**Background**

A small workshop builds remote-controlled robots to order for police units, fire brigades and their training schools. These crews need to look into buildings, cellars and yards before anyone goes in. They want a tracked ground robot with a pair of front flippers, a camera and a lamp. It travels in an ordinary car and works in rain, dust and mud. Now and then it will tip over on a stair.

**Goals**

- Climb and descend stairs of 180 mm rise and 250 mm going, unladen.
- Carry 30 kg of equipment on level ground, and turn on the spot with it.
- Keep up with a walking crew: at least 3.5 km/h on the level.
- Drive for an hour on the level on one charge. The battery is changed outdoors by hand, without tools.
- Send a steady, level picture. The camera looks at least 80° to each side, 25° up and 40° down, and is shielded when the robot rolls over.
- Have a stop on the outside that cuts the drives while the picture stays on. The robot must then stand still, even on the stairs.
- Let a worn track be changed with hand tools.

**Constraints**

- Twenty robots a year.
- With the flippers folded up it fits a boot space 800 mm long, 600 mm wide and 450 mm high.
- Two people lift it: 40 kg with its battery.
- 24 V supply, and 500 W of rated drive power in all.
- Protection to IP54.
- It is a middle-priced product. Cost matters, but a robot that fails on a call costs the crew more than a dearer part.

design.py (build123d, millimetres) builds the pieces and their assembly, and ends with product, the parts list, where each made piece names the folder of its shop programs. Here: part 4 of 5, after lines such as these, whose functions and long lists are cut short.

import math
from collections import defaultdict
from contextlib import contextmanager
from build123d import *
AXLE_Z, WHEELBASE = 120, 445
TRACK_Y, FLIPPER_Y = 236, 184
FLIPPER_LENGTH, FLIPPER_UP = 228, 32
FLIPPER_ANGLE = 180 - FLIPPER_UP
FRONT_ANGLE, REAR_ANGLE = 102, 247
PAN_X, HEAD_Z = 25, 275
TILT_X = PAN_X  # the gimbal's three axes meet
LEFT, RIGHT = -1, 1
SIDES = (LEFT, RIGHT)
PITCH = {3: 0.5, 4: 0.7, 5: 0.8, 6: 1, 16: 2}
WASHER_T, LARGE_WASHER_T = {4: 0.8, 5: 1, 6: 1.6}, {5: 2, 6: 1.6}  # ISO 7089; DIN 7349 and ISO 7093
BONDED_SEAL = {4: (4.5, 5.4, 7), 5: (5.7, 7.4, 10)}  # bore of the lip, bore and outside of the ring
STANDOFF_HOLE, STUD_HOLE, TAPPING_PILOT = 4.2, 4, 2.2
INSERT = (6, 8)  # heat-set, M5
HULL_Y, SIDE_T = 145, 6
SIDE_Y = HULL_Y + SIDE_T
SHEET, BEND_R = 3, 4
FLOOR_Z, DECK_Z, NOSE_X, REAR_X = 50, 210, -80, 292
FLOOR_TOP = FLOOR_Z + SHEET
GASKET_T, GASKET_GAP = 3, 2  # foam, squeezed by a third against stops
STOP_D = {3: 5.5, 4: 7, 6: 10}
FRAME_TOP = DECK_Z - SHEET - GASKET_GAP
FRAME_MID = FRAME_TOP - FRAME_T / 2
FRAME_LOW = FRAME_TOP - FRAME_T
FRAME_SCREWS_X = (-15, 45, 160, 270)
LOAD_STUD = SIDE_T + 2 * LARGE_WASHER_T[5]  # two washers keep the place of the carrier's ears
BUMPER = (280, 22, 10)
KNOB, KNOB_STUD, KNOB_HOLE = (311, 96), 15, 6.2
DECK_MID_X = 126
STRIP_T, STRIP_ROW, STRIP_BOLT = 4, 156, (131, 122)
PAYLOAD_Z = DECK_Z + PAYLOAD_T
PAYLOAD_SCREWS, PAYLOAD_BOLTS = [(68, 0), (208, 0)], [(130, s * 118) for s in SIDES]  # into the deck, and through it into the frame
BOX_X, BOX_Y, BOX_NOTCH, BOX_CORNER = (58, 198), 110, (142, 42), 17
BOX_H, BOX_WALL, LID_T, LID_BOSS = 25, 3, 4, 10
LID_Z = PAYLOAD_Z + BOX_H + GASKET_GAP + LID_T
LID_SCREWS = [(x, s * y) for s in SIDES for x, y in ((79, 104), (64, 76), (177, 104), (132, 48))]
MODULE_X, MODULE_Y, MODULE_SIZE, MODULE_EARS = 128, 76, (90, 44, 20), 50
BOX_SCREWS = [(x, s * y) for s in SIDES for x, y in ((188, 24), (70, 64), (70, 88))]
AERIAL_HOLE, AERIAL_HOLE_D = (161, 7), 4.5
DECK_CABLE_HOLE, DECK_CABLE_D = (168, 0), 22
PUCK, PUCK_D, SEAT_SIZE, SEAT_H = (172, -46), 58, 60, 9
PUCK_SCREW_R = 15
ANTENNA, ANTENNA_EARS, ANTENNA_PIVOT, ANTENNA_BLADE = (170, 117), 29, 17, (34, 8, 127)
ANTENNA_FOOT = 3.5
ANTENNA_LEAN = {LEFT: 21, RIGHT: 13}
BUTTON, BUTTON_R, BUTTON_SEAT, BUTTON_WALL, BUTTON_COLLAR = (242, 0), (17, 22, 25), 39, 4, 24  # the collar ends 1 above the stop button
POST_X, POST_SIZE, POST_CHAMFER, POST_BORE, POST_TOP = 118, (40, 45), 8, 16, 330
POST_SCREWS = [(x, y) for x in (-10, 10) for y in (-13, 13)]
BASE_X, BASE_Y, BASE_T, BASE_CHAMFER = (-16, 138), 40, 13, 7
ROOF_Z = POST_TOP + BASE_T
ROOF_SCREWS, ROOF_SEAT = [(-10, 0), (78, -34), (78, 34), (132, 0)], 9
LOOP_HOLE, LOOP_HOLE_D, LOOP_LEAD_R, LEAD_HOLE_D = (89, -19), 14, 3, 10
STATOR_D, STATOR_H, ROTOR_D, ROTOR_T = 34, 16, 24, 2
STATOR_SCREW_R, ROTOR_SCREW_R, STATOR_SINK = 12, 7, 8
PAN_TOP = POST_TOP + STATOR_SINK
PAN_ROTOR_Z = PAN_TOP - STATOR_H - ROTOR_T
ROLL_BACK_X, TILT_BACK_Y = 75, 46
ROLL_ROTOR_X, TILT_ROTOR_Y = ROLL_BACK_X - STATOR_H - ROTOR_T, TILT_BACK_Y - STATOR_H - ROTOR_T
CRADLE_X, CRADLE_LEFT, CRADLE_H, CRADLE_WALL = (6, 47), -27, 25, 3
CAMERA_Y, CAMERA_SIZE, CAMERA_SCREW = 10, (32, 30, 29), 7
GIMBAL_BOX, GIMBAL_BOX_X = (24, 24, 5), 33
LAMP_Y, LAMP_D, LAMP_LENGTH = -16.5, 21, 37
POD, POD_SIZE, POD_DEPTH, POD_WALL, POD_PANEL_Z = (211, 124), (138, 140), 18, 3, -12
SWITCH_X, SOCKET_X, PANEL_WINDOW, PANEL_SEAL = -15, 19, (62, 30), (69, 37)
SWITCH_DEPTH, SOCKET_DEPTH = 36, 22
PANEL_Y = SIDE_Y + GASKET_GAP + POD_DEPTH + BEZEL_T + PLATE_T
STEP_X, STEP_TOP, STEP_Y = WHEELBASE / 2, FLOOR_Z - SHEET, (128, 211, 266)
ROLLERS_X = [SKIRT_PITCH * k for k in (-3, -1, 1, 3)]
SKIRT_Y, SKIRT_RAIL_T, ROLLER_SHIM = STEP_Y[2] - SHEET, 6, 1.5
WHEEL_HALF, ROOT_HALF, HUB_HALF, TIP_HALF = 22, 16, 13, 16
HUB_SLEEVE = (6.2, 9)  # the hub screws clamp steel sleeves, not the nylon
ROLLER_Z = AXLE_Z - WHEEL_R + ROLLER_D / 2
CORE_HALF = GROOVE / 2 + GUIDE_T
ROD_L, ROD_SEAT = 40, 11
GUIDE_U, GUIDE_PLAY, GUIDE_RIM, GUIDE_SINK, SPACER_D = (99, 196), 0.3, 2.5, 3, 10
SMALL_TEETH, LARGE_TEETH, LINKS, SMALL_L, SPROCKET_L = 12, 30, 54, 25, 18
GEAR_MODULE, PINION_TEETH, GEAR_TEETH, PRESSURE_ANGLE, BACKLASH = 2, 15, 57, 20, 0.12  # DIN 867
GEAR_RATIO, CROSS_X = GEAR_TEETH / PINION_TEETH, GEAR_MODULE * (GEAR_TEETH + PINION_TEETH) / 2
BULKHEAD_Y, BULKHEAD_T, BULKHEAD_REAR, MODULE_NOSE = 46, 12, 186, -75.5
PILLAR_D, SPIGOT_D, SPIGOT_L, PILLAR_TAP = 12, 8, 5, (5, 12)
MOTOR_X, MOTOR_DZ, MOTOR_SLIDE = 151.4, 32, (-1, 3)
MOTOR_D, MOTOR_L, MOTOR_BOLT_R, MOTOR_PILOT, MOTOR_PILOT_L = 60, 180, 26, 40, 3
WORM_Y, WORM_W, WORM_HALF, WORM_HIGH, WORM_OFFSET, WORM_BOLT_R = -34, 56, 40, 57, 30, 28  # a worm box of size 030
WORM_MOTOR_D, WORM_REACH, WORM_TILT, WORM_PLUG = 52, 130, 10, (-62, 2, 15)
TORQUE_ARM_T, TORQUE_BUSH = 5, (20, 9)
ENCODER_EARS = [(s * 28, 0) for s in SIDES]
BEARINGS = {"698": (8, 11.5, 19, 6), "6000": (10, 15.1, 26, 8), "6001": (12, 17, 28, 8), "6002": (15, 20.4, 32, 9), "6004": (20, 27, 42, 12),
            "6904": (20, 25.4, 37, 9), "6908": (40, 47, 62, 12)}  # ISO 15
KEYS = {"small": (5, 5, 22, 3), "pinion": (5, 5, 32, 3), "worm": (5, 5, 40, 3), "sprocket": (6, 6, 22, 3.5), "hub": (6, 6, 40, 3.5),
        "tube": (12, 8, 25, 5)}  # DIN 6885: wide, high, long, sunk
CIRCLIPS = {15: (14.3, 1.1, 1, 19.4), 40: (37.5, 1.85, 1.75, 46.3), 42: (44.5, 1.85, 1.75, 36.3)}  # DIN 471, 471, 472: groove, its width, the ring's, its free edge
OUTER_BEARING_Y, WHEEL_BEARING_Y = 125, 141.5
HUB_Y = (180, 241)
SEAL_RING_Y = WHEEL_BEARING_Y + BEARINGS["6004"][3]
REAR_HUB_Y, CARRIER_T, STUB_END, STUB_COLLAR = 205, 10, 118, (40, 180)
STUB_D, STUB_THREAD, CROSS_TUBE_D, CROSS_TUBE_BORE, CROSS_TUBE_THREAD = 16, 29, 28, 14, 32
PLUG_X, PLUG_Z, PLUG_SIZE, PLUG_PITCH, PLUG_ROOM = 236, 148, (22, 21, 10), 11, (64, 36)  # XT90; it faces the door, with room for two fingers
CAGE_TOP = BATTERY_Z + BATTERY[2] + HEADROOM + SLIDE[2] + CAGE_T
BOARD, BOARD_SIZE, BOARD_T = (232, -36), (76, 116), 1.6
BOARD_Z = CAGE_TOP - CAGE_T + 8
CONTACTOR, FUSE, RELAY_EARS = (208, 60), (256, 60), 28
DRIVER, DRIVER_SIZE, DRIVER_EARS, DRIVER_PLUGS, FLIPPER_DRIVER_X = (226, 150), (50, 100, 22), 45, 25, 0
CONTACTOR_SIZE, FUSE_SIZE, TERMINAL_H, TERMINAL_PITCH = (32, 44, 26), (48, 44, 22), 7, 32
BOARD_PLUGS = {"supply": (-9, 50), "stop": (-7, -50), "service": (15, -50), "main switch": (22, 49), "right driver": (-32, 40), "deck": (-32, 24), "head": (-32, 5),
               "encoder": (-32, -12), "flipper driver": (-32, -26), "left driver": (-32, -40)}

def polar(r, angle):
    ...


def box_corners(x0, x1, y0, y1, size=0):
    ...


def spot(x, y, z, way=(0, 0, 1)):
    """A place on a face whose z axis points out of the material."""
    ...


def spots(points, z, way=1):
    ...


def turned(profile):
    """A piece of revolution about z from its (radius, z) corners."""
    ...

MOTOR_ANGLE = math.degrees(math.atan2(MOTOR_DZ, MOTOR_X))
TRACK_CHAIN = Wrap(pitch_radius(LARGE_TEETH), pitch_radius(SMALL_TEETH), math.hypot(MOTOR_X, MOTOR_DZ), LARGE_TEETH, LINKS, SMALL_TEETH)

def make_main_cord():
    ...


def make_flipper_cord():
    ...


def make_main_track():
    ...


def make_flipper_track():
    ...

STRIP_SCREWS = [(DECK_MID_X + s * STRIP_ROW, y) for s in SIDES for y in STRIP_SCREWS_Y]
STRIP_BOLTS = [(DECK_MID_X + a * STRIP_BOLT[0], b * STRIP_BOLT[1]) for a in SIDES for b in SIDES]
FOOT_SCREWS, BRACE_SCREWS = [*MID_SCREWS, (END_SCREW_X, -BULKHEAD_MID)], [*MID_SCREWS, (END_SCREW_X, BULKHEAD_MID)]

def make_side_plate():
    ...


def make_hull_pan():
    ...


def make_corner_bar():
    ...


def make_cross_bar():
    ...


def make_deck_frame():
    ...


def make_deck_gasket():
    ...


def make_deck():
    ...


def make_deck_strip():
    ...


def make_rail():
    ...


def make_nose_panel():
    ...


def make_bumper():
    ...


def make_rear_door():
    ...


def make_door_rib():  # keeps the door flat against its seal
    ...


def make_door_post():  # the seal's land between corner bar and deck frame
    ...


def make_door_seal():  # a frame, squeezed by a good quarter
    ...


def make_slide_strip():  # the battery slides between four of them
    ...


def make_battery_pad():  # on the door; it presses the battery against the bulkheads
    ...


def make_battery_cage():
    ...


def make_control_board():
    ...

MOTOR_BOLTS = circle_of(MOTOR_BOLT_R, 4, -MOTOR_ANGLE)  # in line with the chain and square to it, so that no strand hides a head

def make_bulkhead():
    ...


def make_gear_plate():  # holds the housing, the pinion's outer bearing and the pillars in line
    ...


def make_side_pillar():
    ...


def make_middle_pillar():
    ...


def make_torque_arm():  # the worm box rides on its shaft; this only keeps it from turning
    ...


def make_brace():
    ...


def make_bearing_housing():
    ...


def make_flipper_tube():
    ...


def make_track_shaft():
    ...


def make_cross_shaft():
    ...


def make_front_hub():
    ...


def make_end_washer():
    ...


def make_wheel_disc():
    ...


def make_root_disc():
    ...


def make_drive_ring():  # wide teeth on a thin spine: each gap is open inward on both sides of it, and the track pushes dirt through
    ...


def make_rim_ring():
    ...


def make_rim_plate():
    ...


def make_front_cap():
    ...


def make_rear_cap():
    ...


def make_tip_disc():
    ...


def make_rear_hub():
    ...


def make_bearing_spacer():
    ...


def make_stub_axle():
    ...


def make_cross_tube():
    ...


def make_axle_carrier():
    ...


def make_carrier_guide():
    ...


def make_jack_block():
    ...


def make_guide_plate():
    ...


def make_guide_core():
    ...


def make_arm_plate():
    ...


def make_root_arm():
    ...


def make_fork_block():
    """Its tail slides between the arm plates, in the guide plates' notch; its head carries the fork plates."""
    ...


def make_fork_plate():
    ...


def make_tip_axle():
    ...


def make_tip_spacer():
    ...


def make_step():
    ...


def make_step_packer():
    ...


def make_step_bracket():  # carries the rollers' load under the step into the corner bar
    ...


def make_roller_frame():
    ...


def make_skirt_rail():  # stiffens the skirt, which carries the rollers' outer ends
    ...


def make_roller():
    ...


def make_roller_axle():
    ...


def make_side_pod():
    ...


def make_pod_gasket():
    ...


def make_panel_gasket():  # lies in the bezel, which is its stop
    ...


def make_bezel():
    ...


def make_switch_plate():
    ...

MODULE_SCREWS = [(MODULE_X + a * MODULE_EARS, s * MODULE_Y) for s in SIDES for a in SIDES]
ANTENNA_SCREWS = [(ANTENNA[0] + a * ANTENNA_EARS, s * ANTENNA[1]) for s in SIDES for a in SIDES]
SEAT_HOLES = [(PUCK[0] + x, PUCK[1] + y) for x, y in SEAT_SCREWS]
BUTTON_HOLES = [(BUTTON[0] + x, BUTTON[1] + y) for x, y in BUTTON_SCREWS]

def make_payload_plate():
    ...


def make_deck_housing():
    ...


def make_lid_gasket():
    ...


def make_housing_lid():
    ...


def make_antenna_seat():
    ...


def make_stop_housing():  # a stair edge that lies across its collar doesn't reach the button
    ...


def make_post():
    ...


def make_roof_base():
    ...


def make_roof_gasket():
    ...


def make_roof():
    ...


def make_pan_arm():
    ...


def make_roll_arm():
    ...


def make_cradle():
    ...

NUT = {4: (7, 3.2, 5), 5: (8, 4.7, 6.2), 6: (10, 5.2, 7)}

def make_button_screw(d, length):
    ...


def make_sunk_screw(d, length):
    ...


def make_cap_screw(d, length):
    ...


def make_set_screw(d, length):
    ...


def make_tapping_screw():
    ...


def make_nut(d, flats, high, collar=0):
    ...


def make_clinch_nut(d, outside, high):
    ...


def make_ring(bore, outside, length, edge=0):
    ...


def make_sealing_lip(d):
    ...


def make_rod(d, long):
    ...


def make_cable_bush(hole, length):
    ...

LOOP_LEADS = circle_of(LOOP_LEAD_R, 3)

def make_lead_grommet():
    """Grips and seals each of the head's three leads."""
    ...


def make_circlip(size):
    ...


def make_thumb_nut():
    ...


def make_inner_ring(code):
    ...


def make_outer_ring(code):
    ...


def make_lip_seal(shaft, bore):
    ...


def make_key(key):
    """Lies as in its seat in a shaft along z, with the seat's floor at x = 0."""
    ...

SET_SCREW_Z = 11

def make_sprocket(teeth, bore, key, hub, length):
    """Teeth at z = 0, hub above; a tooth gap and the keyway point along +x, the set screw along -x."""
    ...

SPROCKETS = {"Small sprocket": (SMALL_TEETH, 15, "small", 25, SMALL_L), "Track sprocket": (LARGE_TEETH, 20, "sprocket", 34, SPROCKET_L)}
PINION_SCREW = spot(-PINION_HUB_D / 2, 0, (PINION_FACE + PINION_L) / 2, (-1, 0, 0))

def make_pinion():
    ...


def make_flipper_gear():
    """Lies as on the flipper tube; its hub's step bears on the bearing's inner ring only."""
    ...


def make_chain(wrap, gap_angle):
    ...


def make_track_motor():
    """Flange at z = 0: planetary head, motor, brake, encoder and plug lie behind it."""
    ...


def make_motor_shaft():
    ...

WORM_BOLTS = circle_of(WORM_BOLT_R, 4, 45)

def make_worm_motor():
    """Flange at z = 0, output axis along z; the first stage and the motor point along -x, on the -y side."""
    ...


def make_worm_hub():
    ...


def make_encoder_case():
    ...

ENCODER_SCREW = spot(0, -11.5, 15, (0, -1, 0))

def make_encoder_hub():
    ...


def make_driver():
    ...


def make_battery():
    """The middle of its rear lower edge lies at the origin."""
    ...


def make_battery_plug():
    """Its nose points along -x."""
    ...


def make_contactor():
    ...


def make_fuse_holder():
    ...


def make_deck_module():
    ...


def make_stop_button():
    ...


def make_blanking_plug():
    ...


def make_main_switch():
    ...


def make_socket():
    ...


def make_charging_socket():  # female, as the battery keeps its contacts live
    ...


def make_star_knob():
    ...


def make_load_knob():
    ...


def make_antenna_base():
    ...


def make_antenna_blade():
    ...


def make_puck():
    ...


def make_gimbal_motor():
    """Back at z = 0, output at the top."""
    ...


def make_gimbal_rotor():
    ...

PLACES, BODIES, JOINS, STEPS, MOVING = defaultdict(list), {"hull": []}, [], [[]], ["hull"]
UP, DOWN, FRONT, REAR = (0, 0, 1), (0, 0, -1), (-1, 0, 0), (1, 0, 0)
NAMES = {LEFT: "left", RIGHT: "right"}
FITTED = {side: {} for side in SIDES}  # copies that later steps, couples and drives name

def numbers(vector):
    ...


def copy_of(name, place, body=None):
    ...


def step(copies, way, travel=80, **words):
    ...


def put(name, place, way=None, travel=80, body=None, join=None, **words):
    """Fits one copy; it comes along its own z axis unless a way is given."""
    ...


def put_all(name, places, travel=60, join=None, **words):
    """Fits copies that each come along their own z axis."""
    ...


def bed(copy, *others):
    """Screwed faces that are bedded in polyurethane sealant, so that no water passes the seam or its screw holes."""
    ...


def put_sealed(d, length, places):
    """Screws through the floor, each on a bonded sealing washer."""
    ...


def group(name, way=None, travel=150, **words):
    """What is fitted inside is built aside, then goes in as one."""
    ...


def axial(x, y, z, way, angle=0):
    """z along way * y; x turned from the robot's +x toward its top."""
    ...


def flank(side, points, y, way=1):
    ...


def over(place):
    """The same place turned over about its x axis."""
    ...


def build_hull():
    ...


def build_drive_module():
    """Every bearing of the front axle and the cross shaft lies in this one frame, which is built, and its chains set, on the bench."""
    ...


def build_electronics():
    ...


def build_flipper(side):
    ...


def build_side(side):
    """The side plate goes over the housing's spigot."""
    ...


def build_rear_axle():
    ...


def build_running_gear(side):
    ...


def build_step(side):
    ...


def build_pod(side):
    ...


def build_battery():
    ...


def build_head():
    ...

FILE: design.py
def build_deck():
    posts = [(POST_X + x, y) for x, y in POST_SCREWS]
    with group("deck", UP):
        deck = put("Deck", Pos(Z=DECK_Z - SHEET))
        put_all("Clinch nut M4", spots(PAYLOAD_SCREWS, DECK_Z - SHEET, -1), 20, (deck, "press"))
        plate = put("Payload plate", Pos(Z=DECK_Z))
        put_all("Washer M4", spots(PAYLOAD_SCREWS, PAYLOAD_Z))
        put_all("Screw M4x12", spots(PAYLOAD_SCREWS, PAYLOAD_Z + 0.8))
        box = put("Deck housing", Pos(Z=PAYLOAD_Z))
        put_all("Washer M4", spots(BOX_SCREWS, PAYLOAD_Z + BOX_WALL))
        put_all("Screw M4x8", spots(BOX_SCREWS, PAYLOAD_Z + BOX_WALL + 0.8))
        put_all("Cable bush 4.5", [p for side in SIDES for p in flank(side, [(AERIAL_HOLE[0], PAYLOAD_Z + AERIAL_HOLE[1])], BOX_Y)], 20, (box, "press"))
        for side, name in ((LEFT, "Computer"), (RIGHT, "Radio")):
            put(name, Pos(MODULE_X, side * MODULE_Y, PAYLOAD_Z) * Rot(Z=90))
        put_all("Screw M4x6", spots(MODULE_SCREWS, PAYLOAD_Z + 2))
        put("Lid gasket", Pos(Z=PAYLOAD_Z + BOX_H), join=(box, "glue"))
        lid = put("Housing lid", Pos(Z=LID_Z - LID_T))
        put_all("Tapping screw", spots(LID_SCREWS, LID_Z - 2))
        with group("positioning antenna", UP):
            seat = put("Antenna seat", Pos(*PUCK, LID_Z))
            bed(seat, lid, put("Positioning antenna", Pos(*PUCK, LID_Z + SEAT_H)))
            put_all("Screw M3x8", spots([(PUCK[0] + s * PUCK_SCREW_R, PUCK[1]) for s in SIDES], LID_Z + SEAT_H - 3, -1))
        put_all("Tapping screw", spots(SEAT_HOLES, LID_Z + SEAT_H - 3))
        for side in SIDES:
            foot = Pos(ANTENNA[0], side * ANTENNA[1], PAYLOAD_Z)
            step([copy_of("Antenna base", foot), copy_of("Antenna blade", foot * Pos(Z=ANTENNA_PIVOT) * Rot(X=-side * ANTENNA_LEAN[side]))], UP)
        put_all("Screw M4x8", spots(ANTENNA_SCREWS, PAYLOAD_Z + ANTENNA_FOOT))
        with group("stop", UP):
            housing = put("Stop housing", Pos(*BUTTON, DECK_Z))
            put("Stop button", Pos(*BUTTON, DECK_Z + BUTTON_SEAT))
            put("Panel nut M22", over(Pos(*BUTTON, DECK_Z + BUTTON_SEAT - BUTTON_WALL)))
        bed(housing, deck)
        put_all("Screw M4x10", spots(BUTTON_HOLES, DECK_Z - SHEET, -1))
        bed(plate, deck, box, put("Post", Pos(POST_X, 0, PAYLOAD_Z)))
        put_all("Screw M5x16", spots(posts, DECK_Z - SHEET, -1))
        for d, at in ((POST_BORE, (POST_X, 0)), (DECK_CABLE_D, DECK_CABLE_HOLE), (LEAD_HOLE_D, BUTTON)):
            put(f"Cable bush {d}", spot(*at, DECK_Z - SHEET, DOWN), join=(deck, "press"))
    for turn in (0, 180):
        put("Deck strip", Pos(DECK_MID_X, 0, DECK_Z) * Rot(Z=turn))
    put_all("Screw M4x16", spots(STRIP_SCREWS, DECK_Z + STRIP_T))
    put_all("Washer M6", spots(STRIP_BOLTS, DECK_Z + STRIP_T))
    put_all("Screw M6x18", spots(STRIP_BOLTS, DECK_Z + STRIP_T + 1.6))
    put_all("Washer M4", spots(PAYLOAD_BOLTS, PAYLOAD_Z))
    put_all("Screw M4x16", spots(PAYLOAD_BOLTS, PAYLOAD_Z + 0.8))
    with group("head", UP):
        base = put("Roof base", Pos(Z=POST_TOP))
        put("Lead grommet", over(Pos(*LOOP_HOLE, POST_TOP)), join=(base, "press"))
        build_head()
    put_all("Cap screw M5x16", spots(posts, ROOF_Z - 5.5))
    put(f"Cable bush {POST_BORE}", Pos(POST_X, 0, ROOF_Z), join=(base, "press"))
    put("Roof gasket", Pos(Z=ROOF_Z), join=(base, "glue"))
    put_all("Stop ring M4", spots(ROOF_SCREWS, ROOF_Z))
    put("Roof", Pos(Z=ROOF_Z + GASKET_GAP))
    put_all("Cap screw M4x16", spots(ROOF_SCREWS, ROOF_Z + GASKET_GAP + ROOF_SEAT))


def build_frame():
    with group("deck frame", path=[[16, 0, 0], [0, 0, 100]]):
        frame = put("Deck frame", Pos(Z=FRAME_LOW))
        put("Deck gasket", Pos(Z=FRAME_TOP), join=(frame, "glue"))
        put_all("Stop ring M4", spots(STRIP_SCREWS + PAYLOAD_BOLTS, FRAME_TOP))
        put_all("Stop ring M6", spots(STRIP_BOLTS, FRAME_TOP))
    bed(frame, *[FITTED[side][name] for side in SIDES for name in ("plate", "door post")])
    put_all("Screw M5x16", [p for side in SIDES for p in flank(side, [(x, FRAME_MID) for x in FRAME_SCREWS_X], SIDE_Y)])


def build_robot():
    build_hull()
    build_drive_module()
    build_electronics()
    for side in SIDES:
        build_side(side)
    build_frame()
    put_sealed(5, 12, spots(FOOT_SCREWS, FLOOR_Z, -1))
    build_rear_axle()
    for side in SIDES:
        build_flipper(side)
        build_step(side)
        build_pod(side)
    build_battery()
    for side in SIDES:
        build_running_gear(side)
    build_deck()


def placed(name, piece):
    return [place * piece for place in PLACES[name]]


# ================================================================ what the pieces are made of, and what is bought
ALU, SHEET_ALU, GREY, BLACK = "aluminium 6061-T6", "aluminium 5052-H32", "#4b5862 paint", "#1d1e21 paint"
HARD_ALU, FOAM = "aluminium 7075-T6", ("foam", "black foam")  # the foam is closed-cell EPDM
MADE = {
    "Side plate": (ALU, GREY), "Hull pan": (SHEET_ALU, GREY), "Corner bar": (ALU, "aluminium"), "Cross bar": (ALU, "aluminium"),
    "Deck frame": (ALU, "aluminium"), "Deck gasket": FOAM, "Deck": (SHEET_ALU, GREY), "Deck strip": (ALU, GREY),
    "Rail": (ALU, GREY), "Nose panel": (ALU, GREY), "Bumper": ("rubber EPDM", "black rubber"), "Rear door": (SHEET_ALU, GREY),
    "Door rib": ("aluminium 6063-T6", GREY), "Door post": (ALU, "aluminium"), "Door seal": FOAM, "Battery pad": FOAM,
    "Battery cage": (SHEET_ALU, "aluminium"), "Control board": ("FR4", "green plastic"), "Bulkhead": (ALU, "aluminium"), "Brace": (ALU, "aluminium"),
    "Bearing housing": (ALU, "aluminium"), "Flipper tube": (HARD_ALU, "aluminium"), "Track shaft": ("stainless steel 420", "stainless steel"),
    "Cross shaft": ("alloy steel 42CrMo4", "steel"), "Front hub": (ALU, BLACK),
    "End washer": ("stainless steel 304", "stainless steel"), "Wheel disc": ("PA12", "black plastic"), "Root disc": ("PA12", "black plastic"),
    "Drive ring": ("PA12", "black plastic"), "Rim ring": (ALU, GREY), "Rim plate": (ALU, GREY), "Front cap": (ALU, GREY), "Rear cap": (ALU, GREY),
    "Tip disc": ("PA12", "black plastic"), "Main track": ("rubber NR", "#3b3a3c rubber"), "Flipper track": ("rubber NR", "#3b3a3c rubber"),
    "Rear hub": (ALU, BLACK), "Bearing spacer": (ALU, "aluminium"), "Stub axle": (HARD_ALU, "aluminium"), "Cross tube": (ALU, BLACK),
    "Axle carrier": (ALU, GREY), "Carrier guide": (ALU, GREY), "Jack block": (ALU, BLACK), "Guide plate": ("acetal (POM)", "black plastic"),
    "Guide core": ("acetal (POM)", "black plastic"), "Arm plate": (ALU, GREY), "Root arm": (ALU, GREY), "Skirt rail": (ALU, BLACK),
    "Fork block": (ALU, GREY), "Fork plate": (ALU, GREY), "Tip axle": ("stainless steel 303", "stainless steel"), "Tip spacer": (ALU, "aluminium"),
    "Step": (SHEET_ALU, GREY), "Step packer": (ALU, GREY), "Step bracket": (ALU, BLACK), "Roller frame": (ALU, BLACK), "Roller": ("acetal (POM)", "black plastic"),
    "Roller axle": ("stainless steel 303", "stainless steel"), "Side pod": ("PA12", GREY),
    "Pod gasket": FOAM, "Panel gasket": FOAM, "Lid gasket": FOAM, "Roof gasket": FOAM, "Bezel": (ALU, "aluminium"), "Switch plate": (ALU, BLACK),
    "Payload plate": (ALU, GREY), "Deck housing": ("PA12", GREY), "Housing lid": ("PA12", GREY), "Antenna seat": ("PA12", GREY), "Post": (ALU, GREY), "Stop housing": (ALU, "#e8b820 paint"),
    "Roof base": (ALU, GREY), "Roof": (ALU, GREY), "Pan arm": (SHEET_ALU, BLACK), "Roll arm": (SHEET_ALU, BLACK), "Cradle": ("PA12", GREY),
    "Gear plate": (ALU, "aluminium"), "Side pillar": (ALU, "aluminium"), "Middle pillar": (ALU, "aluminium"), "Torque arm": (ALU, "aluminium"),
}


def threads(d, depth, places, male=False, pitch=None):
    return [{"male": male, "d": d, "pitch": pitch or PITCH[d], "from": numbers(p.position), "to": numbers((p * Pos(Z=-depth)).position)} for p in places]


def bought(text, finish, grams=None, **words):
    return {"bought": text, "finish": finish, **({"grams": grams} if grams else {}), **words}


def bought_pieces():
    steel, stainless, black = "steel", "stainless steel", "black plastic"
    norms = {"Screw": "ISO7380", "Sunk screw": "ISO10642", "Cap screw": "ISO4762", "Set screw": "ISO4026", "Lock nut": "ISO10511", "Washer": "ISO7089",
             "Thin nut": "ISO4035", "Clinch nut": "CLINCH", "Stud": "STUD", "Standoff": "STANDOFF", "Insert": "INSERT"}
    finishes = {"Insert M5x8": "brass", "Screw M5x30": "blackened steel", "Screw M5x35": "blackened steel"}
    pieces = {name: bought(f"{norms[kind]} {size}", finishes.get(name, stainless)) for name in PLACES for kind, _, size in [name.rpartition(" ")] if kind in norms}
    pieces |= {name: bought(f"parallel key DIN 6885 {'AB' if name == 'Key 12x8x25' else 'A'} {name[4:]}", steel, material="steel C45") for name in PLACES if name.startswith("Key ")}
    pieces |= {name: bought(f"push-in cable grommet for a hole of {name.split()[-1]}", "black rubber", material="rubber EPDM") for name in PLACES if name.startswith("Cable bush")}
    for code, (bore, _, outside, wide) in BEARINGS.items():
        text = f"BEARING {code}" if code.startswith("60") else f"sealed ball bearing {code}-2RS {bore}x{outside}x{wide}"
        pieces |= {f"Bearing {code} {ring} ring": bought(text, steel, material="bearing steel 100Cr6") for ring in ("outer", "inner")}
    for d, (bore, _, outside) in BONDED_SEAL.items():
        text = f"bonded seal {bore} x {outside} x 1, stainless with NBR lip"
        pieces |= {f"Sealing washer M{d}": bought(text, stainless, material="stainless steel 304"), f"Sealing lip M{d}": bought(text, "black rubber", material="rubber NBR")}
    for name, (teeth, bore, key, hub, length) in SPROCKETS.items():
        screw = spot(-hub / 2, 0, min(SET_SCREW_Z, length - 4), FRONT)
        pieces[name] = bought(f"sprocket 06B-1, {teeth} teeth, finished to order: hub {hub} x {length}, bore {bore} H7, keyway {KEYS[key][0]}", "blackened steel", material="steel C45", threads=threads(4, (hub - bore) / 2, [screw]))
    pieces |= {f"Circlip {size}": bought(f"circlip DIN {472 if groove > size else 471} {size}x{thick}", "blackened steel", material="spring steel", flexible=True)
               for size, (groove, _, thick, _) in CIRCLIPS.items()}
    motor = "brushless planetary gear motor 24 V 200 W, 3000 rpm, 12:1, with spring brake, encoder and thermistor"
    worm = "shaft-mounted worm gear motor 24 V 100 W, 3000 rpm: spur stage 3.5:1, self-locking worm 60:1 of size 030, 21 N m, hollow shaft 15 with slip clutch 32 N m"
    encoder = "absolute multi-turn hollow shaft encoder 5 V, bore 15"
    gimbal = "sealed brushless gimbal motor 12 V 4 W, direct drive, 0.06 N m, 34 x 18, with encoder and driver"
    gear = f"spur gear module {GEAR_MODULE}, teeth induction hardened, finished to order"
    antenna, camera, lamp = "paddle antenna 2.4 GHz with friction hinge", "HD camera module 5 V 1 W, IP67", "spot lamp with LED, 12 V 3 W, IP67"
    return pieces | {
        "Jack screw": bought("ISO4026 M6x40", stainless), "Tapping screw": bought("TAPPING 2.9x13", stainless),
        "Tension rod": bought(f"ROD M6x{ROD_L}", stainless),
        "Large washer M5": bought("thick washer DIN 7349 5.3 x 15 x 2", stainless, material="stainless steel 304"),
        "Large washer M6": bought("washer ISO 7093 6.4 x 18 x 1.6", stainless, material="stainless steel 304"),
        "Slide strip": bought("self-adhesive UHMW-PE wear strip 25 x 3, 100 long", "white plastic", 7),
        "Hub sleeve": bought("compression limiter 6.2 x 9 x 26", stainless, material="stainless steel 303"),
        "Roller shim": bought("spacer ring 8.1 x 11 x 1.5", stainless, material="stainless steel 303"),
        "Seal ring": bought("hardened and ground stainless inner ring IR 20x25x26.5", stainless, material="stainless steel 420"),
        "Torque bush": bought("rubber bush 12 x 20 x 9", "black rubber", material="rubber NBR"),
        "Pinion": bought(f"{gear}: {PINION_TEETH} teeth, bore 15 H7, keyway 5", steel, material="steel C45", threads=threads(4, 4.5, [PINION_SCREW])),
        "Flipper gear": bought(f"{gear}: {GEAR_TEETH} teeth, webbed, bore 40 H7, two keyways 12", steel, material="steel C45"),
        "Arm spacer": bought("threaded spacer M5 10 x 30", "aluminium", material=ALU, threads=threads(5, 2 * CORE_HALF, [spot(0, 0, 2 * CORE_HALF)])),
        "Spacer sleeve": bought("spacer sleeve 4.3 x 8 x 10", "aluminium", material=ALU),
        "Stop ring M4": bought("spacer ring 4.3 x 7 x 2", "aluminium", material=ALU), "Stop ring M6": bought("spacer ring 6.4 x 10 x 2", "aluminium", material=ALU),
        "Lead grommet": bought("cable grommet for three leads of 3, for a hole of 14", "black rubber", material="rubber EPDM"),
        "Main cord": bought("endless rubberised aramid cord ply 44 x 1.5 x 1575", "#3b3a3c rubber", 125),
        "Flipper cord": bought("endless rubberised aramid cord ply 24 x 1.5 x 964", "#3b3a3c rubber", 42),
        "Thumb nut": bought("flat knurled brass nut M6, 24 x 5", "brass", material="brass C360", threads=threads(6, 5, [spot(0, 0, 5)])),
        "Panel nut M22": bought("panel nut M22x1", steel, 6, threads=threads(22, 4, [spot(0, 0, 4)], pitch=1)),
        "Panel nut M16": bought("panel nut M16x1", steel, 3, threads=threads(16, 3, [spot(0, 0, 3)], pitch=1)),
        "Star knob": bought("star knob DIN 6336, 40 across, stud M6x15 with cone point", black, 24, threads=threads(6, KNOB_STUD - 3, [spot(0, 0, 0)], True)),
        "Load knob": bought("star knob DIN 6336, 25 across, stud M5x10", black, 10, threads=threads(5, LOAD_STUD, [spot(0, 0, 0)], True)),
        "Tube seal": bought("radial shaft seal DIN 3760 50x62x7", "black rubber", 14, material="rubber NBR"),
        "Shaft seal": bought("radial shaft seal DIN 3760 25x42x7", "black rubber", 10, material="rubber NBR"),
        "Left track chain": bought(f"roller chain 06B-1, {LINKS} links with connecting link, left", "blackened steel", 210),
        "Right track chain": bought(f"roller chain 06B-1, {LINKS} links with connecting link, right", "blackened steel", 210),
        "Track motor": bought(motor, "black paint", 2300, threads=threads(5, 12, spots(MOTOR_BOLTS, 0))), "Track motor shaft": bought(motor, steel, 80),
        "Flipper motor": bought(worm, "aluminium", 2250, threads=threads(5, 12, spots(WORM_BOLTS, 0, -1))), "Flipper motor hub": bought(worm, steel, 150),
        "Flipper encoder": bought(encoder, black, 30, threads=threads(5, 12, spots(ENCODER_EARS, 0, -1))), "Flipper encoder hub": bought(encoder, "aluminium", 9, threads=threads(3, 4, [ENCODER_SCREW])),
        "Motor driver": bought("motor driver 24 V 25 A with inrush limiter, brake output, encoder input, and isolated RS-485 and enable", "blue paint", 140),
        "Battery": bought("LiFePO4 battery 24 V 15 Ah, 60 A and 100 A for 10 s, with protection circuit, thermistor and XT90 socket", "#23508c plastic", 5000),
        "Battery plug": bought("plug XT90", "yellow plastic", 12),
        "Contactor": bought("single-pole DC contactor 24 V 80 A, coil 3 W", black, 110),
        "Fuse holder": bought("fuse box with main fuse 70 A, blade fuses 30, 30, 10, 10 and 5 A on two feeds, and a minus bar", black, 110),
        "Stop button": bought("emergency stop button 22 mm, 2 NC, 24 V 3 A, IP65", "#d8323a plastic", 55, threads=threads(22, 14, [spot(0, 0, 0)], True, 1)),
        "Blanking plug": bought("blanking plug for a 22 mm panel hole, IP65", black, 8, threads=threads(22, 10, [spot(0, 0, 0)], True, 1)),
        "Main switch": bought("rotary selector switch 22 mm, 1 NO, 24 V 5 A, IP65", black, 40, threads=threads(22, 14, [spot(0, 0, 0)], True, 1)),
        "Socket": bought("signal socket M12, A-coded, 4 poles, female, panel thread M16, IP67", black, 18, threads=threads(16, 10, [spot(0, 0, 0)], True, 1)),
        "Charging socket": bought("power socket M12, T-coded, 2 poles used, 12 A, female, panel thread M16, IP67", black, 18, threads=threads(16, 10, [spot(0, 0, 0)], True, 1)),
        "Gimbal controller": bought("potted three-axis gimbal controller 12 V with inertial sensor and RS-485", black, 6),
        "Computer": bought("embedded computer 5 V 7 W with inertial sensor", "aluminium", 120), "Radio": bought("video and data radio modem 12 V 5 W", "aluminium", 110),
        "Positioning antenna": bought("GNSS antenna 58 x 12", "#66747f plastic", 50, threads=threads(3, 7, spots([(s * PUCK_SCREW_R, 0) for s in SIDES], 0, -1))),
        "Antenna base": bought(antenna, black, 15), "Antenna blade": bought(antenna, "#26262c plastic", 35),
        "Gimbal motor": bought(gimbal, "#3a3d46 paint", 48, threads=threads(3, 6, spots([(s * STATOR_SCREW_R, 0) for s in SIDES], 0, -1))),
        "Gimbal rotor": bought(gimbal, "black paint", 8, threads=threads(3, 4, spots([(0, s * ROTOR_SCREW_R) for s in SIDES], STATOR_H + ROTOR_T))),
        "Camera": bought(camera, "#555a64 paint", 45, threads=threads(3, 6, spots([(s * CAMERA_SCREW, 0) for s in SIDES], 0, -1))), "Camera lens": bought(camera, "black glass", 1),
        "Lamp": bought(lamp, "#7d8296 paint", 25, threads=threads(3, 6, [spot(0, 0, 0, DOWN)])), "Lamp lens": bought(lamp, "clear", 1),
    }


def made_pieces():
    pieces = {name: {"folder": name.lower().replace(" ", "_"), "material": material, "finish": finish} for name, (material, finish) in MADE.items()}
    pieces["Stub axle"]["threads"] = threads(STUB_D, STUB_THREAD, [spot(0, 0, STUB_END, DOWN)], True)
    pieces["Cross tube"]["threads"] = threads(STUB_D, CROSS_TUBE_THREAD, [spot(0, 0, s * HULL_Y, (0, 0, s)) for s in SIDES])
    return pieces


# ================================================================ how it moves
def hinge(name, parent, at, axis=(0, 1, 0), moves=None, **words):
    return {"name": name, "type": "hinge", "on": parent, "moves": moves or name, "at": numbers(at), "axis": list(axis), **words}


def joints():
    tip_x, tip_z = polar(FLIPPER_LENGTH, FLIPPER_ANGLE)
    swing = [-45 - FLIPPER_UP, 90 - FLIPPER_UP]
    for side, name in NAMES.items():
        yield hinge(f"{name} track", "hull", (0, side * TRACK_Y, AXLE_Z), moves=f"{name} drive")
        yield hinge(f"{name} motor", "hull", (MOTOR_X, side * BULKHEAD_Y, AXLE_Z + side * MOTOR_DZ))
        yield hinge(f"{name} rear wheel", "hull", (WHEELBASE, side * TRACK_Y, AXLE_Z))
        yield hinge(f"{name} flipper", "hull", (0, side * OUTER_BEARING_Y, AXLE_Z), range=swing)
        yield hinge(f"{name} tip wheel", f"{name} flipper", (tip_x, side * FLIPPER_Y, AXLE_Z + tip_z))
        for k, x in enumerate(ROLLERS_X, 1):
            yield hinge(f"{name} roller {k}", "hull", (STEP_X + x, side * TRACK_Y, ROLLER_Z))
    yield hinge("cross shaft", "hull", (CROSS_X, 0, AXLE_Z))
    yield hinge("head pan", "hull", (PAN_X, 0, PAN_ROTOR_Z), UP, "pan yoke", range=[-90, 90])
    yield hinge("head roll", "pan yoke", (ROLL_ROTOR_X, 0, HEAD_Z), REAR, "roll yoke", range=[-20, 20])
    yield hinge("head tilt", "roll yoke", (TILT_X, TILT_ROTOR_Y, HEAD_Z), moves="camera cradle", range=[-45, 30])


def couples():
    def belt(follows, drive, side, follower, driver, loop):
        return {"follows": follows, "drive": drive, "between": [FITTED[side][follower], FITTED[side][driver]], "belt": FITTED[side][loop]}

    for side, name in NAMES.items():
        yield belt(f"{name} motor", f"{name} track", side, "motor sprocket", "track sprocket", "track chain")
        yield belt(f"{name} rear wheel", f"{name} track", side, "rear", "front", "track")
        yield belt(f"{name} tip wheel", f"{name} track", side, "tip", "root", "flipper track")
        for k in range(1, len(ROLLERS_X) + 1):
            yield belt(f"{name} roller {k}", f"{name} track", side, f"roller {k}", "front", "track")
    yield {"follows": "cross shaft", "drive": "left flipper", "ratio": -GEAR_RATIO, "between": [FITTED[LEFT]["pinion"], FITTED[LEFT]["gear"]]}
    yield {"follows": "right flipper", "drive": "cross shaft", "ratio": -1 / GEAR_RATIO, "between": [FITTED[RIGHT]["gear"], FITTED[RIGHT]["pinion"]]}


def drives():
    # 0.64 N m x 12 x 2.5 at 88 %, and 2.5 times that at the driver's 25 A. 100 rpm on the cord's radius of 109 is 4.1 km/h under load.
    # Stairs and steep slopes ask up to 1.5 times the rating: good for two minutes, then the driver throttles by the motor's thermistor.
    for side, name in NAMES.items():
        yield {"joint": f"{name} track", "by": FITTED[side]["motor"], "rated": 16.9, "peak": 42, "speed": 600, "brake": True}
    yield {"joint": "left flipper", "by": FITTED["worm"], "rated": 78, "peak": 120, "speed": 22, "brake": True}
    for name in ("pan", "roll", "tilt"):
        yield {"joint": f"head {name}", "by": FITTED[name], "rated": 0.06, "peak": 0.12, "speed": 720, "brake": False}


def cable(d, finish, *corners, then=()):
    """Straight runs on the hull, bent at each corner; then come (body, point, direction) where it hangs free."""
    points = [Vector(c) for c in corners]
    ways = [(b - a).normalized() for a, b in zip(points, points[1:])]
    through = [(points[0], ways[0])]
    for corner, before, after in zip(points[1:], ways, ways[1:]):
        half, radius = math.radians(before.get_angle(after)) / 2, 3.3 * d
        cut, bulge = radius * math.tan(half), radius / math.cos(half) - radius
        through += [(corner - before * cut, before), (corner + (after - before).normalized() * bulge, before + after), (corner + after * cut, after)]
    through.append((points[-1], ways[-1]))
    return loop(d, finish, *[("hull", *point) for point in through], *then)


def loop(d, finish, *through):
    return {"d": d, "finish": finish, "through": [[body, [round(v, 2) for v in at], numbers(Vector(way).normalized())] for body, at, way in through]}


def from_board(plug, z, shift=0):
    x, y = BOARD[0] + BOARD_PLUGS[plug][0], BOARD[1] + BOARD_PLUGS[plug][1] + shift
    return (x, y, BOARD_Z + BOARD_T), (x, y, z)


def power_cables():
    red, black, grey, orange = "#b8241c rubber", "black rubber", "dark grey rubber", "orange rubber"
    fuse_z, relay_z = (CAGE_TOP + size[2] - TERMINAL_H / 2 for size in (FUSE_SIZE, CONTACTOR_SIZE))
    near, far = (FUSE[1] + s * (TERMINAL_PITCH / 2 + 5) for s in SIDES)
    switch_x, socket_x, panel_z = POD[0] - SWITCH_X, POD[0] - SOCKET_X, POD[1] + POD_PANEL_Z
    front, rear, plug_y, plug_top = DRIVER[0] - DRIVER_PLUGS - 6, DRIVER[0] + DRIVER_PLUGS, HULL_Y - DRIVER_SIZE[2] + 4, DRIVER[1] + 18
    floor_plug, tail_y = FLOOR_TOP + DRIVER_SIZE[2], MOTOR_L - BULKHEAD_Y - 13
    for finish, y, x in ((red, PLUG_PITCH / 2, 268), (black, -PLUG_PITCH / 2, 276)):  # from the battery's two poles, through its plug
        rise_x = x + 8
        yield cable(6, finish, (PLUG_X - 8, y, PLUG_Z), (rise_x, y, PLUG_Z), (rise_x, y, fuse_z), (x, near, fuse_z))
    for s in SIDES:  # through the contactor and back
        y = FUSE[1] + s * TERMINAL_PITCH / 2
        yield cable(6, red, (FUSE[0] - FUSE_SIZE[0] / 2 + 2, y, fuse_z), (CONTACTOR[0] + CONTACTOR_SIZE[0] / 2 - 2, y, relay_z))
    yield cable(4, grey, *from_board("supply", relay_z, 2), (245, near, fuse_z))
    yield cable(2.5, grey, *from_board("supply", relay_z, -2), (CONTACTOR[0] + 4, near, relay_z))  # its coil
    yield cable(4, red, *from_board("main switch", DECK_Z - 8), (switch_x + 4, 116, DECK_Z - 8), (switch_x, 116, panel_z), (switch_x, PANEL_Y - SWITCH_DEPTH, panel_z))
    yield cable(5, grey, (socket_x, PANEL_Y - SOCKET_DEPTH, panel_z), (socket_x, 109, panel_z), (268, 109, 150), (268, 109, fuse_z), (268, far, fuse_z))  # charging
    yield cable(6, black, (rear, far, fuse_z), (rear, plug_y, fuse_z), (rear, plug_y, plug_top))
    yield cable(6, black, (261, near, fuse_z), (261, -80, fuse_z), (rear + 3, -plug_y, fuse_z), (rear + 3, -plug_y, plug_top))
    yield cable(5, black, (240, far, fuse_z), (240, 102, relay_z), (150, 102, relay_z), (10, 28, relay_z), (10, 28, floor_plug))
    yield cable(6, orange, (front, plug_y, DRIVER[1] - 10), (MOTOR_X, tail_y, DRIVER[1] - 10), (MOTOR_X, tail_y, AXLE_Z - MOTOR_DZ + MOTOR_D / 2 - 6))
    yield cable(6, orange, (front, -plug_y, AXLE_Z + MOTOR_DZ), (MOTOR_X + MOTOR_D / 2 - 6, -tail_y, AXLE_Z + MOTOR_DZ))
    plug = (axial(CROSS_X, WORM_Y, AXLE_Z, 1, WORM_TILT) * Pos(*WORM_PLUG)).position
    yield cable(6, orange, (10, -DRIVER_PLUGS, floor_plug), tuple(plug))


def signal_cables():
    grey, black, level, panel_z = "grey rubber", "black rubber", DECK_Z - 8, POD[1] + POD_PANEL_Z
    box_z, hole_x = PAYLOAD_Z + MODULE_SIZE[2] - TERMINAL_H / 2, DECK_CABLE_HOLE[0]
    inner_y, roof_z, loop_z = MODULE_Y - 18, ROOF_Z + 12, 238
    for side, name in NAMES.items():
        plug = (DRIVER[0] - DRIVER_PLUGS, side * (HULL_Y - DRIVER_SIZE[2] + 1.5))
        yield cable(4, grey, *from_board(f"{name} driver", level), (*plug, level), (*plug, DRIVER[1] + 18))
    yield cable(4, grey, *from_board("flipper driver", level), (100, -45, level), (40, 16, level), (-2, 27, level), (-2, 27, FLOOR_TOP + DRIVER_SIZE[2]))
    yield cable(4, grey, *from_board("encoder", level), (102, -28, level), (CROSS_X, BULKHEAD_Y - 8, level), (CROSS_X, BULKHEAD_Y - 8, AXLE_Z + 21))
    yield cable(4, "yellow rubber", *from_board("stop", level - 6), (*BUTTON, level - 6), (*BUTTON, DECK_Z + BUTTON_SEAT - SWITCH_DEPTH))
    yield cable(4, grey, *from_board("service", level), (POD[0] + SOCKET_X, -110, level), (POD[0] + SOCKET_X, -110, panel_z), (POD[0] + SOCKET_X, SOCKET_DEPTH - PANEL_Y, panel_z))
    for side in SIDES:  # computer and radio, and their aerials
        yield cable(4, grey, *from_board("deck", level - 1, side * 3), (hole_x + 2, side * 4, level - 1), (hole_x + 2, side * 4, box_z), (hole_x - 2, side * inner_y, box_z))
        yield cable(2.5, black, *[(AERIAL_HOLE[0], side * y, PAYLOAD_Z + AERIAL_HOLE[1]) for y in (MODULE_Y + MODULE_SIZE[1] / 2, ANTENNA[1] - 5.5)])
    yield cable(4, "blue rubber", (MODULE_X + 42, -66, box_z), (190, -66, box_z), (190, 66, box_z), (MODULE_X + 42, 66, box_z))
    yield cable(2.5, black, (*PUCK, LID_Z + SEAT_H), (*PUCK, box_z + 1), (MODULE_X + 40, -inner_y, box_z + 1))

    def up_the_post(x, y, *start):
        return *start, (146, y, level - 1), (POST_X + x, y, level - 1), (POST_X + x, y, roof_z)

    def down_the_loop(x, y):
        return (LOOP_HOLE[0] + x, LOOP_HOLE[1] + y, roof_z), (LOOP_HOLE[0] + x, LOOP_HOLE[1] + y, POST_TOP - 2)

    def into_cradle(lane, y):
        """A slack loop under the yokes, then in through the cradle's open underside."""
        lead_z = HEAD_Z - 6
        return [("pan yoke", (64, lane, loop_z), FRONT), ("camera cradle", (36, (lane + y) / 2, 256), (-1, 0, 1.2)),
                ("camera cradle", (CRADLE_X[0] + 6, y, lead_z), FRONT), ("camera cradle", (CRADLE_X[0], y, lead_z), FRONT)]

    roll_lead_x = ROLL_BACK_X - 8
    to_roll_motor = [("pan yoke", (80, -28, loop_z), (-1, -1, 0)), ("pan yoke", (roll_lead_x, -38, 256), UP),  # down beside the wrap and up again: slack for the whole pan
                     ("pan yoke", (roll_lead_x, -STATOR_D / 2, HEAD_Z), (0, 1, 0))]
    video = (MODULE_X + 32, -inner_y, box_z), (hole_x - 5, -2, box_z), (hole_x - 5, 0, level - 1)
    yield cable(3, black, *up_the_post(-2, 2, *from_board("head", level - 1, 4)), (PAN_X, 0, roof_z), (PAN_X, 0, PAN_TOP))
    yield cable(3, black, *up_the_post(2, -2, *from_board("head", level - 1, -4)), *down_the_loop(*LOOP_LEADS[0]), then=to_roll_motor)
    yield cable(3, black, *up_the_post(-2, -2, *from_board("head", level - 1)), *down_the_loop(*LOOP_LEADS[2]), then=into_cradle(-20, LAMP_Y))
    yield cable(3, black, *up_the_post(2, 2, *video), *down_the_loop(*LOOP_LEADS[1]), then=into_cradle(-16.5, CAMERA_Y))
    wrap_y = LOOP_HOLE[1] + 0.5  # spiral wrap round the camera's and the lamp's lead
    yield loop(8, "#555b64 plastic", ("hull", (LOOP_HOLE[0] - 1.5, wrap_y, POST_TOP - 3), DOWN), ("pan yoke", (64, wrap_y, loop_z), FRONT), ("camera cradle", (40, -13, 251), (-1, 0.2, 1)))
    yield loop(2.5, black, ("pan yoke", (roll_lead_x, 0, HEAD_Z - STATOR_D / 2), DOWN), ("roll yoke", (48, 28, HEAD_Z - 44), (-1, 1, 0)),
               ("roll yoke", (TILT_X, TILT_BACK_Y - 8, HEAD_Z - STATOR_D / 2), UP))
    controller_z = HEAD_Z + CRADLE_H / 2 - CRADLE_WALL - GIMBAL_BOX[2]
    yield loop(2.5, black, ("roll yoke", (TILT_X + 6, TILT_BACK_Y - 12, HEAD_Z - 16), DOWN), ("roll yoke", (GIMBAL_BOX_X, 21, HEAD_Z - 33), (0, -1, 0)),
               ("camera cradle", (GIMBAL_BOX_X + 4, 8, controller_z), UP))


if __name__ == "__main__":
    build_robot()
    assembly = Compound(children=[
        *placed("Side plate", make_side_plate()),  # Side plate
        *placed("Hull pan", make_hull_pan()),  # Hull pan
        *placed("Corner bar", make_corner_bar()),  # Corner bar
        *placed("Cross bar", make_cross_bar()),  # Cross bar
        *placed("Deck frame", make_deck_frame()),  # Deck frame
        *placed("Deck gasket", make_deck_gasket()),  # Deck gasket
        *placed("Deck", make_deck()),  # Deck
        *placed("Deck strip", make_deck_strip()),  # Deck strip
        *placed("Rail", make_rail()),  # Rail
        *placed("Nose panel", make_nose_panel()),  # Nose panel
        *placed("Bumper", make_bumper()),  # Bumper
        *placed("Rear door", make_rear_door()),  # Rear door
        *placed("Door rib", make_door_rib()),  # Door rib
        *placed("Door post", make_door_post()),  # Door post
        *placed("Door seal", make_door_seal()),  # Door seal
        *placed("Slide strip", make_slide_strip()),  # Slide strip
        *placed("Battery pad", make_battery_pad()),  # Battery pad
        *placed("Battery cage", make_battery_cage()),  # Battery cage
        *placed("Control board", make_control_board()),  # Control board
        *placed("Bulkhead", make_bulkhead()),  # Bulkhead
        *placed("Gear plate", make_gear_plate()),  # Gear plate
        *placed("Side pillar", make_side_pillar()),  # Side pillar
        *placed("Middle pillar", make_middle_pillar()),  # Middle pillar
        *placed("Torque arm", make_torque_arm()),  # Torque arm
        *placed("Brace", make_brace()),  # Brace
        *placed("Bearing housing", make_bearing_housing()),  # Bearing housing
        *placed("Flipper tube", make_flipper_tube()),  # Flipper tube
        *placed("Track shaft", make_track_shaft()),  # Track shaft
        *placed("Cross shaft", make_cross_shaft()),  # Cross shaft
        *placed("Front hub", make_front_hub()),  # Front hub
        *placed("End washer", make_end_washer()),  # End washer
        *placed("Wheel disc", make_wheel_disc()),  # Wheel disc
        *placed("Root disc", make_root_disc()),  # Root disc
        *placed("Drive ring", make_drive_ring()),  # Drive ring
        *placed("Rim ring", make_rim_ring()),  # Rim ring
        *placed("Rim plate", make_rim_plate()),  # Rim plate
        *placed("Front cap", make_front_cap()),  # Front cap
        *placed("Rear cap", make_rear_cap()),  # Rear cap
        *placed("Tip disc", make_tip_disc()),  # Tip disc
        *placed("Main track", make_main_track()),  # Main track
        *placed("Flipper track", make_flipper_track()),  # Flipper track
        *placed("Rear hub", make_rear_hub()),  # Rear hub
        *placed("Bearing spacer", make_bearing_spacer()),  # Bearing spacer
        *placed("Stub axle", make_stub_axle()),  # Stub axle
        *placed("Cross tube", make_cross_tube()),  # Cross tube
        *placed("Axle carrier", make_axle_carrier()),  # Axle carrier
        *placed("Carrier guide", make_carrier_guide()),  # Carrier guide
        *placed("Jack block", make_jack_block()),  # Jack block
        *placed("Guide plate", make_guide_plate()),  # Guide plate
        *placed("Guide core", make_guide_core()),  # Guide core
        *placed("Arm plate", make_arm_plate()),  # Arm plate
        *placed("Root arm", make_root_arm()),  # Root arm
        *placed("Fork block", make_fork_block()),  # Fork block
        *placed("Fork plate", make_fork_plate()),  # Fork plate
        *placed("Tip axle", make_tip_axle()),  # Tip axle
        *placed("Tip spacer", make_tip_spacer()),  # Tip spacer
        *placed("Step", make_step()),  # Step
        *placed("Step packer", make_step_packer()),  # Step packer
        *placed("Step bracket", make_step_bracket()),  # Step bracket
        *placed("Roller frame", make_roller_frame()),  # Roller frame
        *placed("Skirt rail", make_skirt_rail()),  # Skirt rail
        *placed("Roller", make_roller()),  # Roller
        *placed("Roller axle", make_roller_axle()),  # Roller axle
        *placed("Side pod", make_side_pod()),  # Side pod

        *placed("Pod gasket", make_pod_gasket()),  # Pod gasket
        *placed("Panel gasket", make_panel_gasket()),  # Panel gasket
        *placed("Lid gasket", make_lid_gasket()),  # Lid gasket
        *placed("Roof gasket", make_roof_gasket()),  # Roof gasket
        *placed("Bezel", make_bezel()),  # Bezel
        *placed("Switch plate", make_switch_plate()),  # Switch plate
        *placed("Payload plate", make_payload_plate()),  # Payload plate
        *placed("Deck housing", make_deck_housing()),  # Deck housing
        *placed("Housing lid", make_housing_lid()),  # Housing lid
        *placed("Antenna seat", make_antenna_seat()),  # Antenna seat
        *placed("Stop housing", make_stop_housing()),  # Stop housing
        *placed("Post", make_post()),  # Post
        *placed("Roof base", make_roof_base()),  # Roof base
        *placed("Roof", make_roof()),  # Roof
        *placed("Pan arm", make_pan_arm()),  # Pan arm
        *placed("Roll arm", make_roll_arm()),  # Roll arm
        *placed("Cradle", make_cradle()),  # Cradle
        *placed("Screw M3x6", make_button_screw(3, 6)),  # Screw M3x6
        *placed("Screw M3x8", make_button_screw(3, 8)),  # Screw M3x8
        *placed("Screw M3x10", make_button_screw(3, 10)),  # Screw M3x10
        *placed("Screw M4x6", make_button_screw(4, 6)),  # Screw M4x6
        *placed("Screw M4x8", make_button_screw(4, 8)),  # Screw M4x8
        *placed("Screw M4x10", make_button_screw(4, 10)),  # Screw M4x10
        *placed("Screw M4x12", make_button_screw(4, 12)),  # Screw M4x12
        *placed("Screw M4x16", make_button_screw(4, 16)),  # Screw M4x16
        *placed("Screw M4x20", make_button_screw(4, 20)),  # Screw M4x20
        *placed("Screw M4x25", make_button_screw(4, 25)),  # Screw M4x25
        *placed("Screw M4x30", make_button_screw(4, 30)),  # Screw M4x30
        *placed("Screw M5x10", make_button_screw(5, 10)),  # Screw M5x10
        *placed("Screw M5x12", make_button_screw(5, 12)),  # Screw M5x12
        *placed("Screw M5x16", make_button_screw(5, 16)),  # Screw M5x16
        *placed("Screw M5x20", make_button_screw(5, 20)),  # Screw M5x20
        *placed("Screw M5x30", make_button_screw(5, 30)),  # Screw M5x30
        *placed("Screw M5x35", make_button_screw(5, 35)),  # Screw M5x35
        *placed("Screw M6x12", make_button_screw(6, 12)),  # Screw M6x12
        *placed("Screw M6x18", make_button_screw(6, 18)),  # Screw M6x18
        *placed("Screw M6x35", make_button_screw(6, 35)),  # Screw M6x35
        *placed("Screw M6x40", make_button_screw(6, 40)),  # Screw M6x40
        *placed("Screw M6x45", make_button_screw(6, 45)),  # Screw M6x45
        *placed("Sunk screw M4x12", make_sunk_screw(4, 12)),  # Sunk screw M4x12
        *placed("Sunk screw M5x16", make_sunk_screw(5, 16)),  # Sunk screw M5x16
        *placed("Sunk screw M6x45", make_sunk_screw(6, 45)),  # Sunk screw M6x45
        *placed("Cap screw M4x6", make_cap_screw(4, 6)),  # Cap screw M4x6
        *placed("Cap screw M4x16", make_cap_screw(4, 16)),  # Cap screw M4x16
        *placed("Cap screw M5x16", make_cap_screw(5, 16)),  # Cap screw M5x16
        *placed("Set screw M3x4", make_set_screw(3, 4)),  # Set screw M3x4
        *placed("Set screw M4x4", make_set_screw(4, 4)),  # Set screw M4x4
        *placed("Set screw M4x6", make_set_screw(4, 6)),  # Set screw M4x6
        *placed("Set screw M4x8", make_set_screw(4, 8)),  # Set screw M4x8
        *placed("Set screw M4x10", make_set_screw(4, 10)),  # Set screw M4x10
        *placed("Lock nut M4", make_nut(4, *NUT[4])),  # Lock nut M4
        *placed("Lock nut M5", make_nut(5, *NUT[5])),  # Lock nut M5
        *placed("Lock nut M6", make_nut(6, *NUT[6])),  # Lock nut M6
        *placed("Thin nut M6", make_nut(6, 10, 3)),  # Thin nut M6
        *placed("Stud M4x12", turned([(0, 0), (2, 0), (2, 12, -0.5), (0, 12)])),  # Stud M4x12
        *placed("Jack screw", make_set_screw(6, 40)),  # Jack screw
        *placed("Tapping screw", make_tapping_screw()),  # Tapping screw
        *placed("Washer M4", make_ring(4.3, 9, WASHER_T[4])),  # Washer M4
        *placed("Washer M5", make_ring(5.3, 10, WASHER_T[5])),  # Washer M5
        *placed("Washer M6", make_ring(6.4, 12, WASHER_T[6])),  # Washer M6
        *placed("Large washer M5", make_ring(5.3, 15, LARGE_WASHER_T[5])),  # Large washer M5
        *placed("Large washer M6", make_ring(6.4, 18, LARGE_WASHER_T[6])),  # Large washer M6
        *placed("Sealing washer M4", make_ring(*BONDED_SEAL[4][1:], 1)),  # Sealing washer M4
        *placed("Sealing lip M4", make_sealing_lip(4)),  # Sealing lip M4
        *placed("Sealing washer M5", make_ring(*BONDED_SEAL[5][1:], 1)),  # Sealing washer M5
        *placed("Sealing lip M5", make_sealing_lip(5)),  # Sealing lip M5
        *placed("Stop ring M4", make_ring(4.3, STOP_D[4], GASKET_GAP)),  # Stop ring M4
        *placed("Stop ring M6", make_ring(6.4, STOP_D[6], GASKET_GAP)),  # Stop ring M6
        *placed("Lead grommet", make_lead_grommet()),  # Lead grommet
        *placed("Cable bush 4.5", make_cable_bush(AERIAL_HOLE_D, BOX_WALL + 1)),  # Cable bush 4.5
        *placed("Cable bush 10", make_cable_bush(LEAD_HOLE_D, SHEET + 1)),  # Cable bush 10
        *placed("Cable bush 16", make_cable_bush(POST_BORE, BASE_T + 3)),  # Cable bush 16
        *placed("Cable bush 22", make_cable_bush(DECK_CABLE_D, 12)),  # Cable bush 22
        *placed("Main cord", make_main_cord()),  # Main cord
        *placed("Flipper cord", make_flipper_cord()),  # Flipper cord
        *placed("Circlip 15", make_circlip(15)),  # Circlip 15
        *placed("Circlip 40", make_circlip(40)),  # Circlip 40
        *placed("Circlip 42", make_circlip(42)),  # Circlip 42
        *placed("Clinch nut M4", make_clinch_nut(4, 7.9, 2)),  # Clinch nut M4
        *placed("Insert M5x8", turned(box_corners(5 / 2, INSERT[0] / 2, -INSERT[1], 0))),  # Insert M5x8
        *placed("Standoff M3x8", make_ring(3, STANDOFF_HOLE, 8)),  # Standoff M3x8
        *placed("Arm spacer", make_ring(5, SPACER_D, 2 * CORE_HALF, 0.3)),  # Arm spacer
        *placed("Spacer sleeve", make_ring(4.3, 8, BUMPER[2])),  # Spacer sleeve
        *placed("Hub sleeve", make_ring(*HUB_SLEEVE, 2 * HUB_HALF)),  # Hub sleeve
        *placed("Roller shim", make_ring(8.1, 11, ROLLER_SHIM)),  # Roller shim
        *placed("Seal ring", make_ring(20, 25, HUB_Y[0] - SEAL_RING_Y, 0.3)),  # Seal ring
        *placed("Torque bush", make_ring(PILLAR_D - 0.3, TORQUE_BUSH[0] + 0.5, TORQUE_BUSH[1], 0.5)),  # Torque bush
        *placed("Tension rod", make_rod(6, ROD_L)),  # Tension rod
        *placed("Thumb nut", make_thumb_nut()),  # Thumb nut
        *placed("Panel nut M22", make_nut(22, 25, 4)),  # Panel nut M22
        *placed("Panel nut M16", make_nut(16, 19, 3)),  # Panel nut M16
        *placed("Star knob", make_star_knob()),  # Star knob
        *placed("Load knob", make_load_knob()),  # Load knob
        *placed("Bearing 698 outer ring", make_outer_ring("698")),  # Bearing 698 outer ring
        *placed("Bearing 698 inner ring", make_inner_ring("698")),  # Bearing 698 inner ring
        *placed("Bearing 6000 outer ring", make_outer_ring("6000")),  # Bearing 6000 outer ring
        *placed("Bearing 6000 inner ring", make_inner_ring("6000")),  # Bearing 6000 inner ring
        *placed("Bearing 6001 outer ring", make_outer_ring("6001")),  # Bearing 6001 outer ring
        *placed("Bearing 6001 inner ring", make_inner_ring("6001")),  # Bearing 6001 inner ring
        *placed("Bearing 6002 outer ring", make_outer_ring("6002")),  # Bearing 6002 outer ring
        *placed("Bearing 6002 inner ring", make_inner_ring("6002")),  # Bearing 6002 inner ring
        *placed("Bearing 6004 outer ring", make_outer_ring("6004")),  # Bearing 6004 outer ring
        *placed("Bearing 6004 inner ring", make_inner_ring("6004")),  # Bearing 6004 inner ring
        *placed("Bearing 6904 outer ring", make_outer_ring("6904")),  # Bearing 6904 outer ring
        *placed("Bearing 6904 inner ring", make_inner_ring("6904")),  # Bearing 6904 inner ring
        *placed("Bearing 6908 outer ring", make_outer_ring("6908")),  # Bearing 6908 outer ring
        *placed("Bearing 6908 inner ring", make_inner_ring("6908")),  # Bearing 6908 inner ring
        *placed("Tube seal", make_lip_seal(50, 62)),  # Tube seal
        *placed("Shaft seal", make_lip_seal(25, 42)),  # Shaft seal
        *placed("Key 5x5x22", make_key("small")),  # Key 5x5x22
        *placed("Key 5x5x32", make_key("pinion")),  # Key 5x5x32
        *placed("Key 5x5x40", make_key("worm")),  # Key 5x5x40
        *placed("Key 6x6x22", make_key("sprocket")),  # Key 6x6x22
        *placed("Key 6x6x40", make_key("hub")),  # Key 6x6x40
        *placed("Key 12x8x25", make_key("tube")),  # Key 12x8x25
        *placed("Small sprocket", make_sprocket(*SPROCKETS["Small sprocket"])),  # Small sprocket
        *placed("Track sprocket", make_sprocket(*SPROCKETS["Track sprocket"])),  # Track sprocket
        *placed("Pinion", make_pinion()),  # Pinion
        *placed("Flipper gear", make_flipper_gear()),  # Flipper gear
        *placed("Left track chain", make_chain(TRACK_CHAIN, FRONT_ANGLE + MOTOR_ANGLE)),  # Left track chain
        *placed("Right track chain", make_chain(TRACK_CHAIN, FRONT_ANGLE - MOTOR_ANGLE)),  # Right track chain
        *placed("Track motor", make_track_motor()),  # Track motor
        *placed("Track motor shaft", make_motor_shaft()),  # Track motor shaft
        *placed("Flipper motor", make_worm_motor()),  # Flipper motor
        *placed("Flipper motor hub", make_worm_hub()),  # Flipper motor hub
        *placed("Flipper encoder", make_encoder_case()),  # Flipper encoder
        *placed("Flipper encoder hub", make_encoder_hub()),  # Flipper encoder hub
        *placed("Motor driver", make_driver()),  # Motor driver
        *placed("Battery", make_battery()),  # Battery
        *placed("Battery plug", make_battery_plug()),  # Battery plug
        *placed("Contactor", make_contactor()),  # Contactor
        *placed("Fuse holder", make_fuse_holder()),  # Fuse holder
        *placed("Stop button", make_stop_button()),  # Stop button
        *placed("Blanking plug", make_blanking_plug()),  # Blanking plug
        *placed("Main switch", make_main_switch()),  # Main switch
        *placed("Socket", make_socket()),  # Socket
        *placed("Charging socket", make_charging_socket()),  # Charging socket
        *placed("Computer", make_deck_module()),  # Computer
        *placed("Radio", make_deck_module()),  # Radio
        *placed("Positioning antenna", make_puck()),  # Positioning antenna
        *placed("Antenna base", make_antenna_base()),  # Antenna base
        *placed("Antenna blade", make_antenna_blade()),  # Antenna blade
        *placed("Gimbal motor", make_gimbal_motor()),  # Gimbal motor
        *placed("Gimbal rotor", make_gimbal_rotor()),  # Gimbal rotor
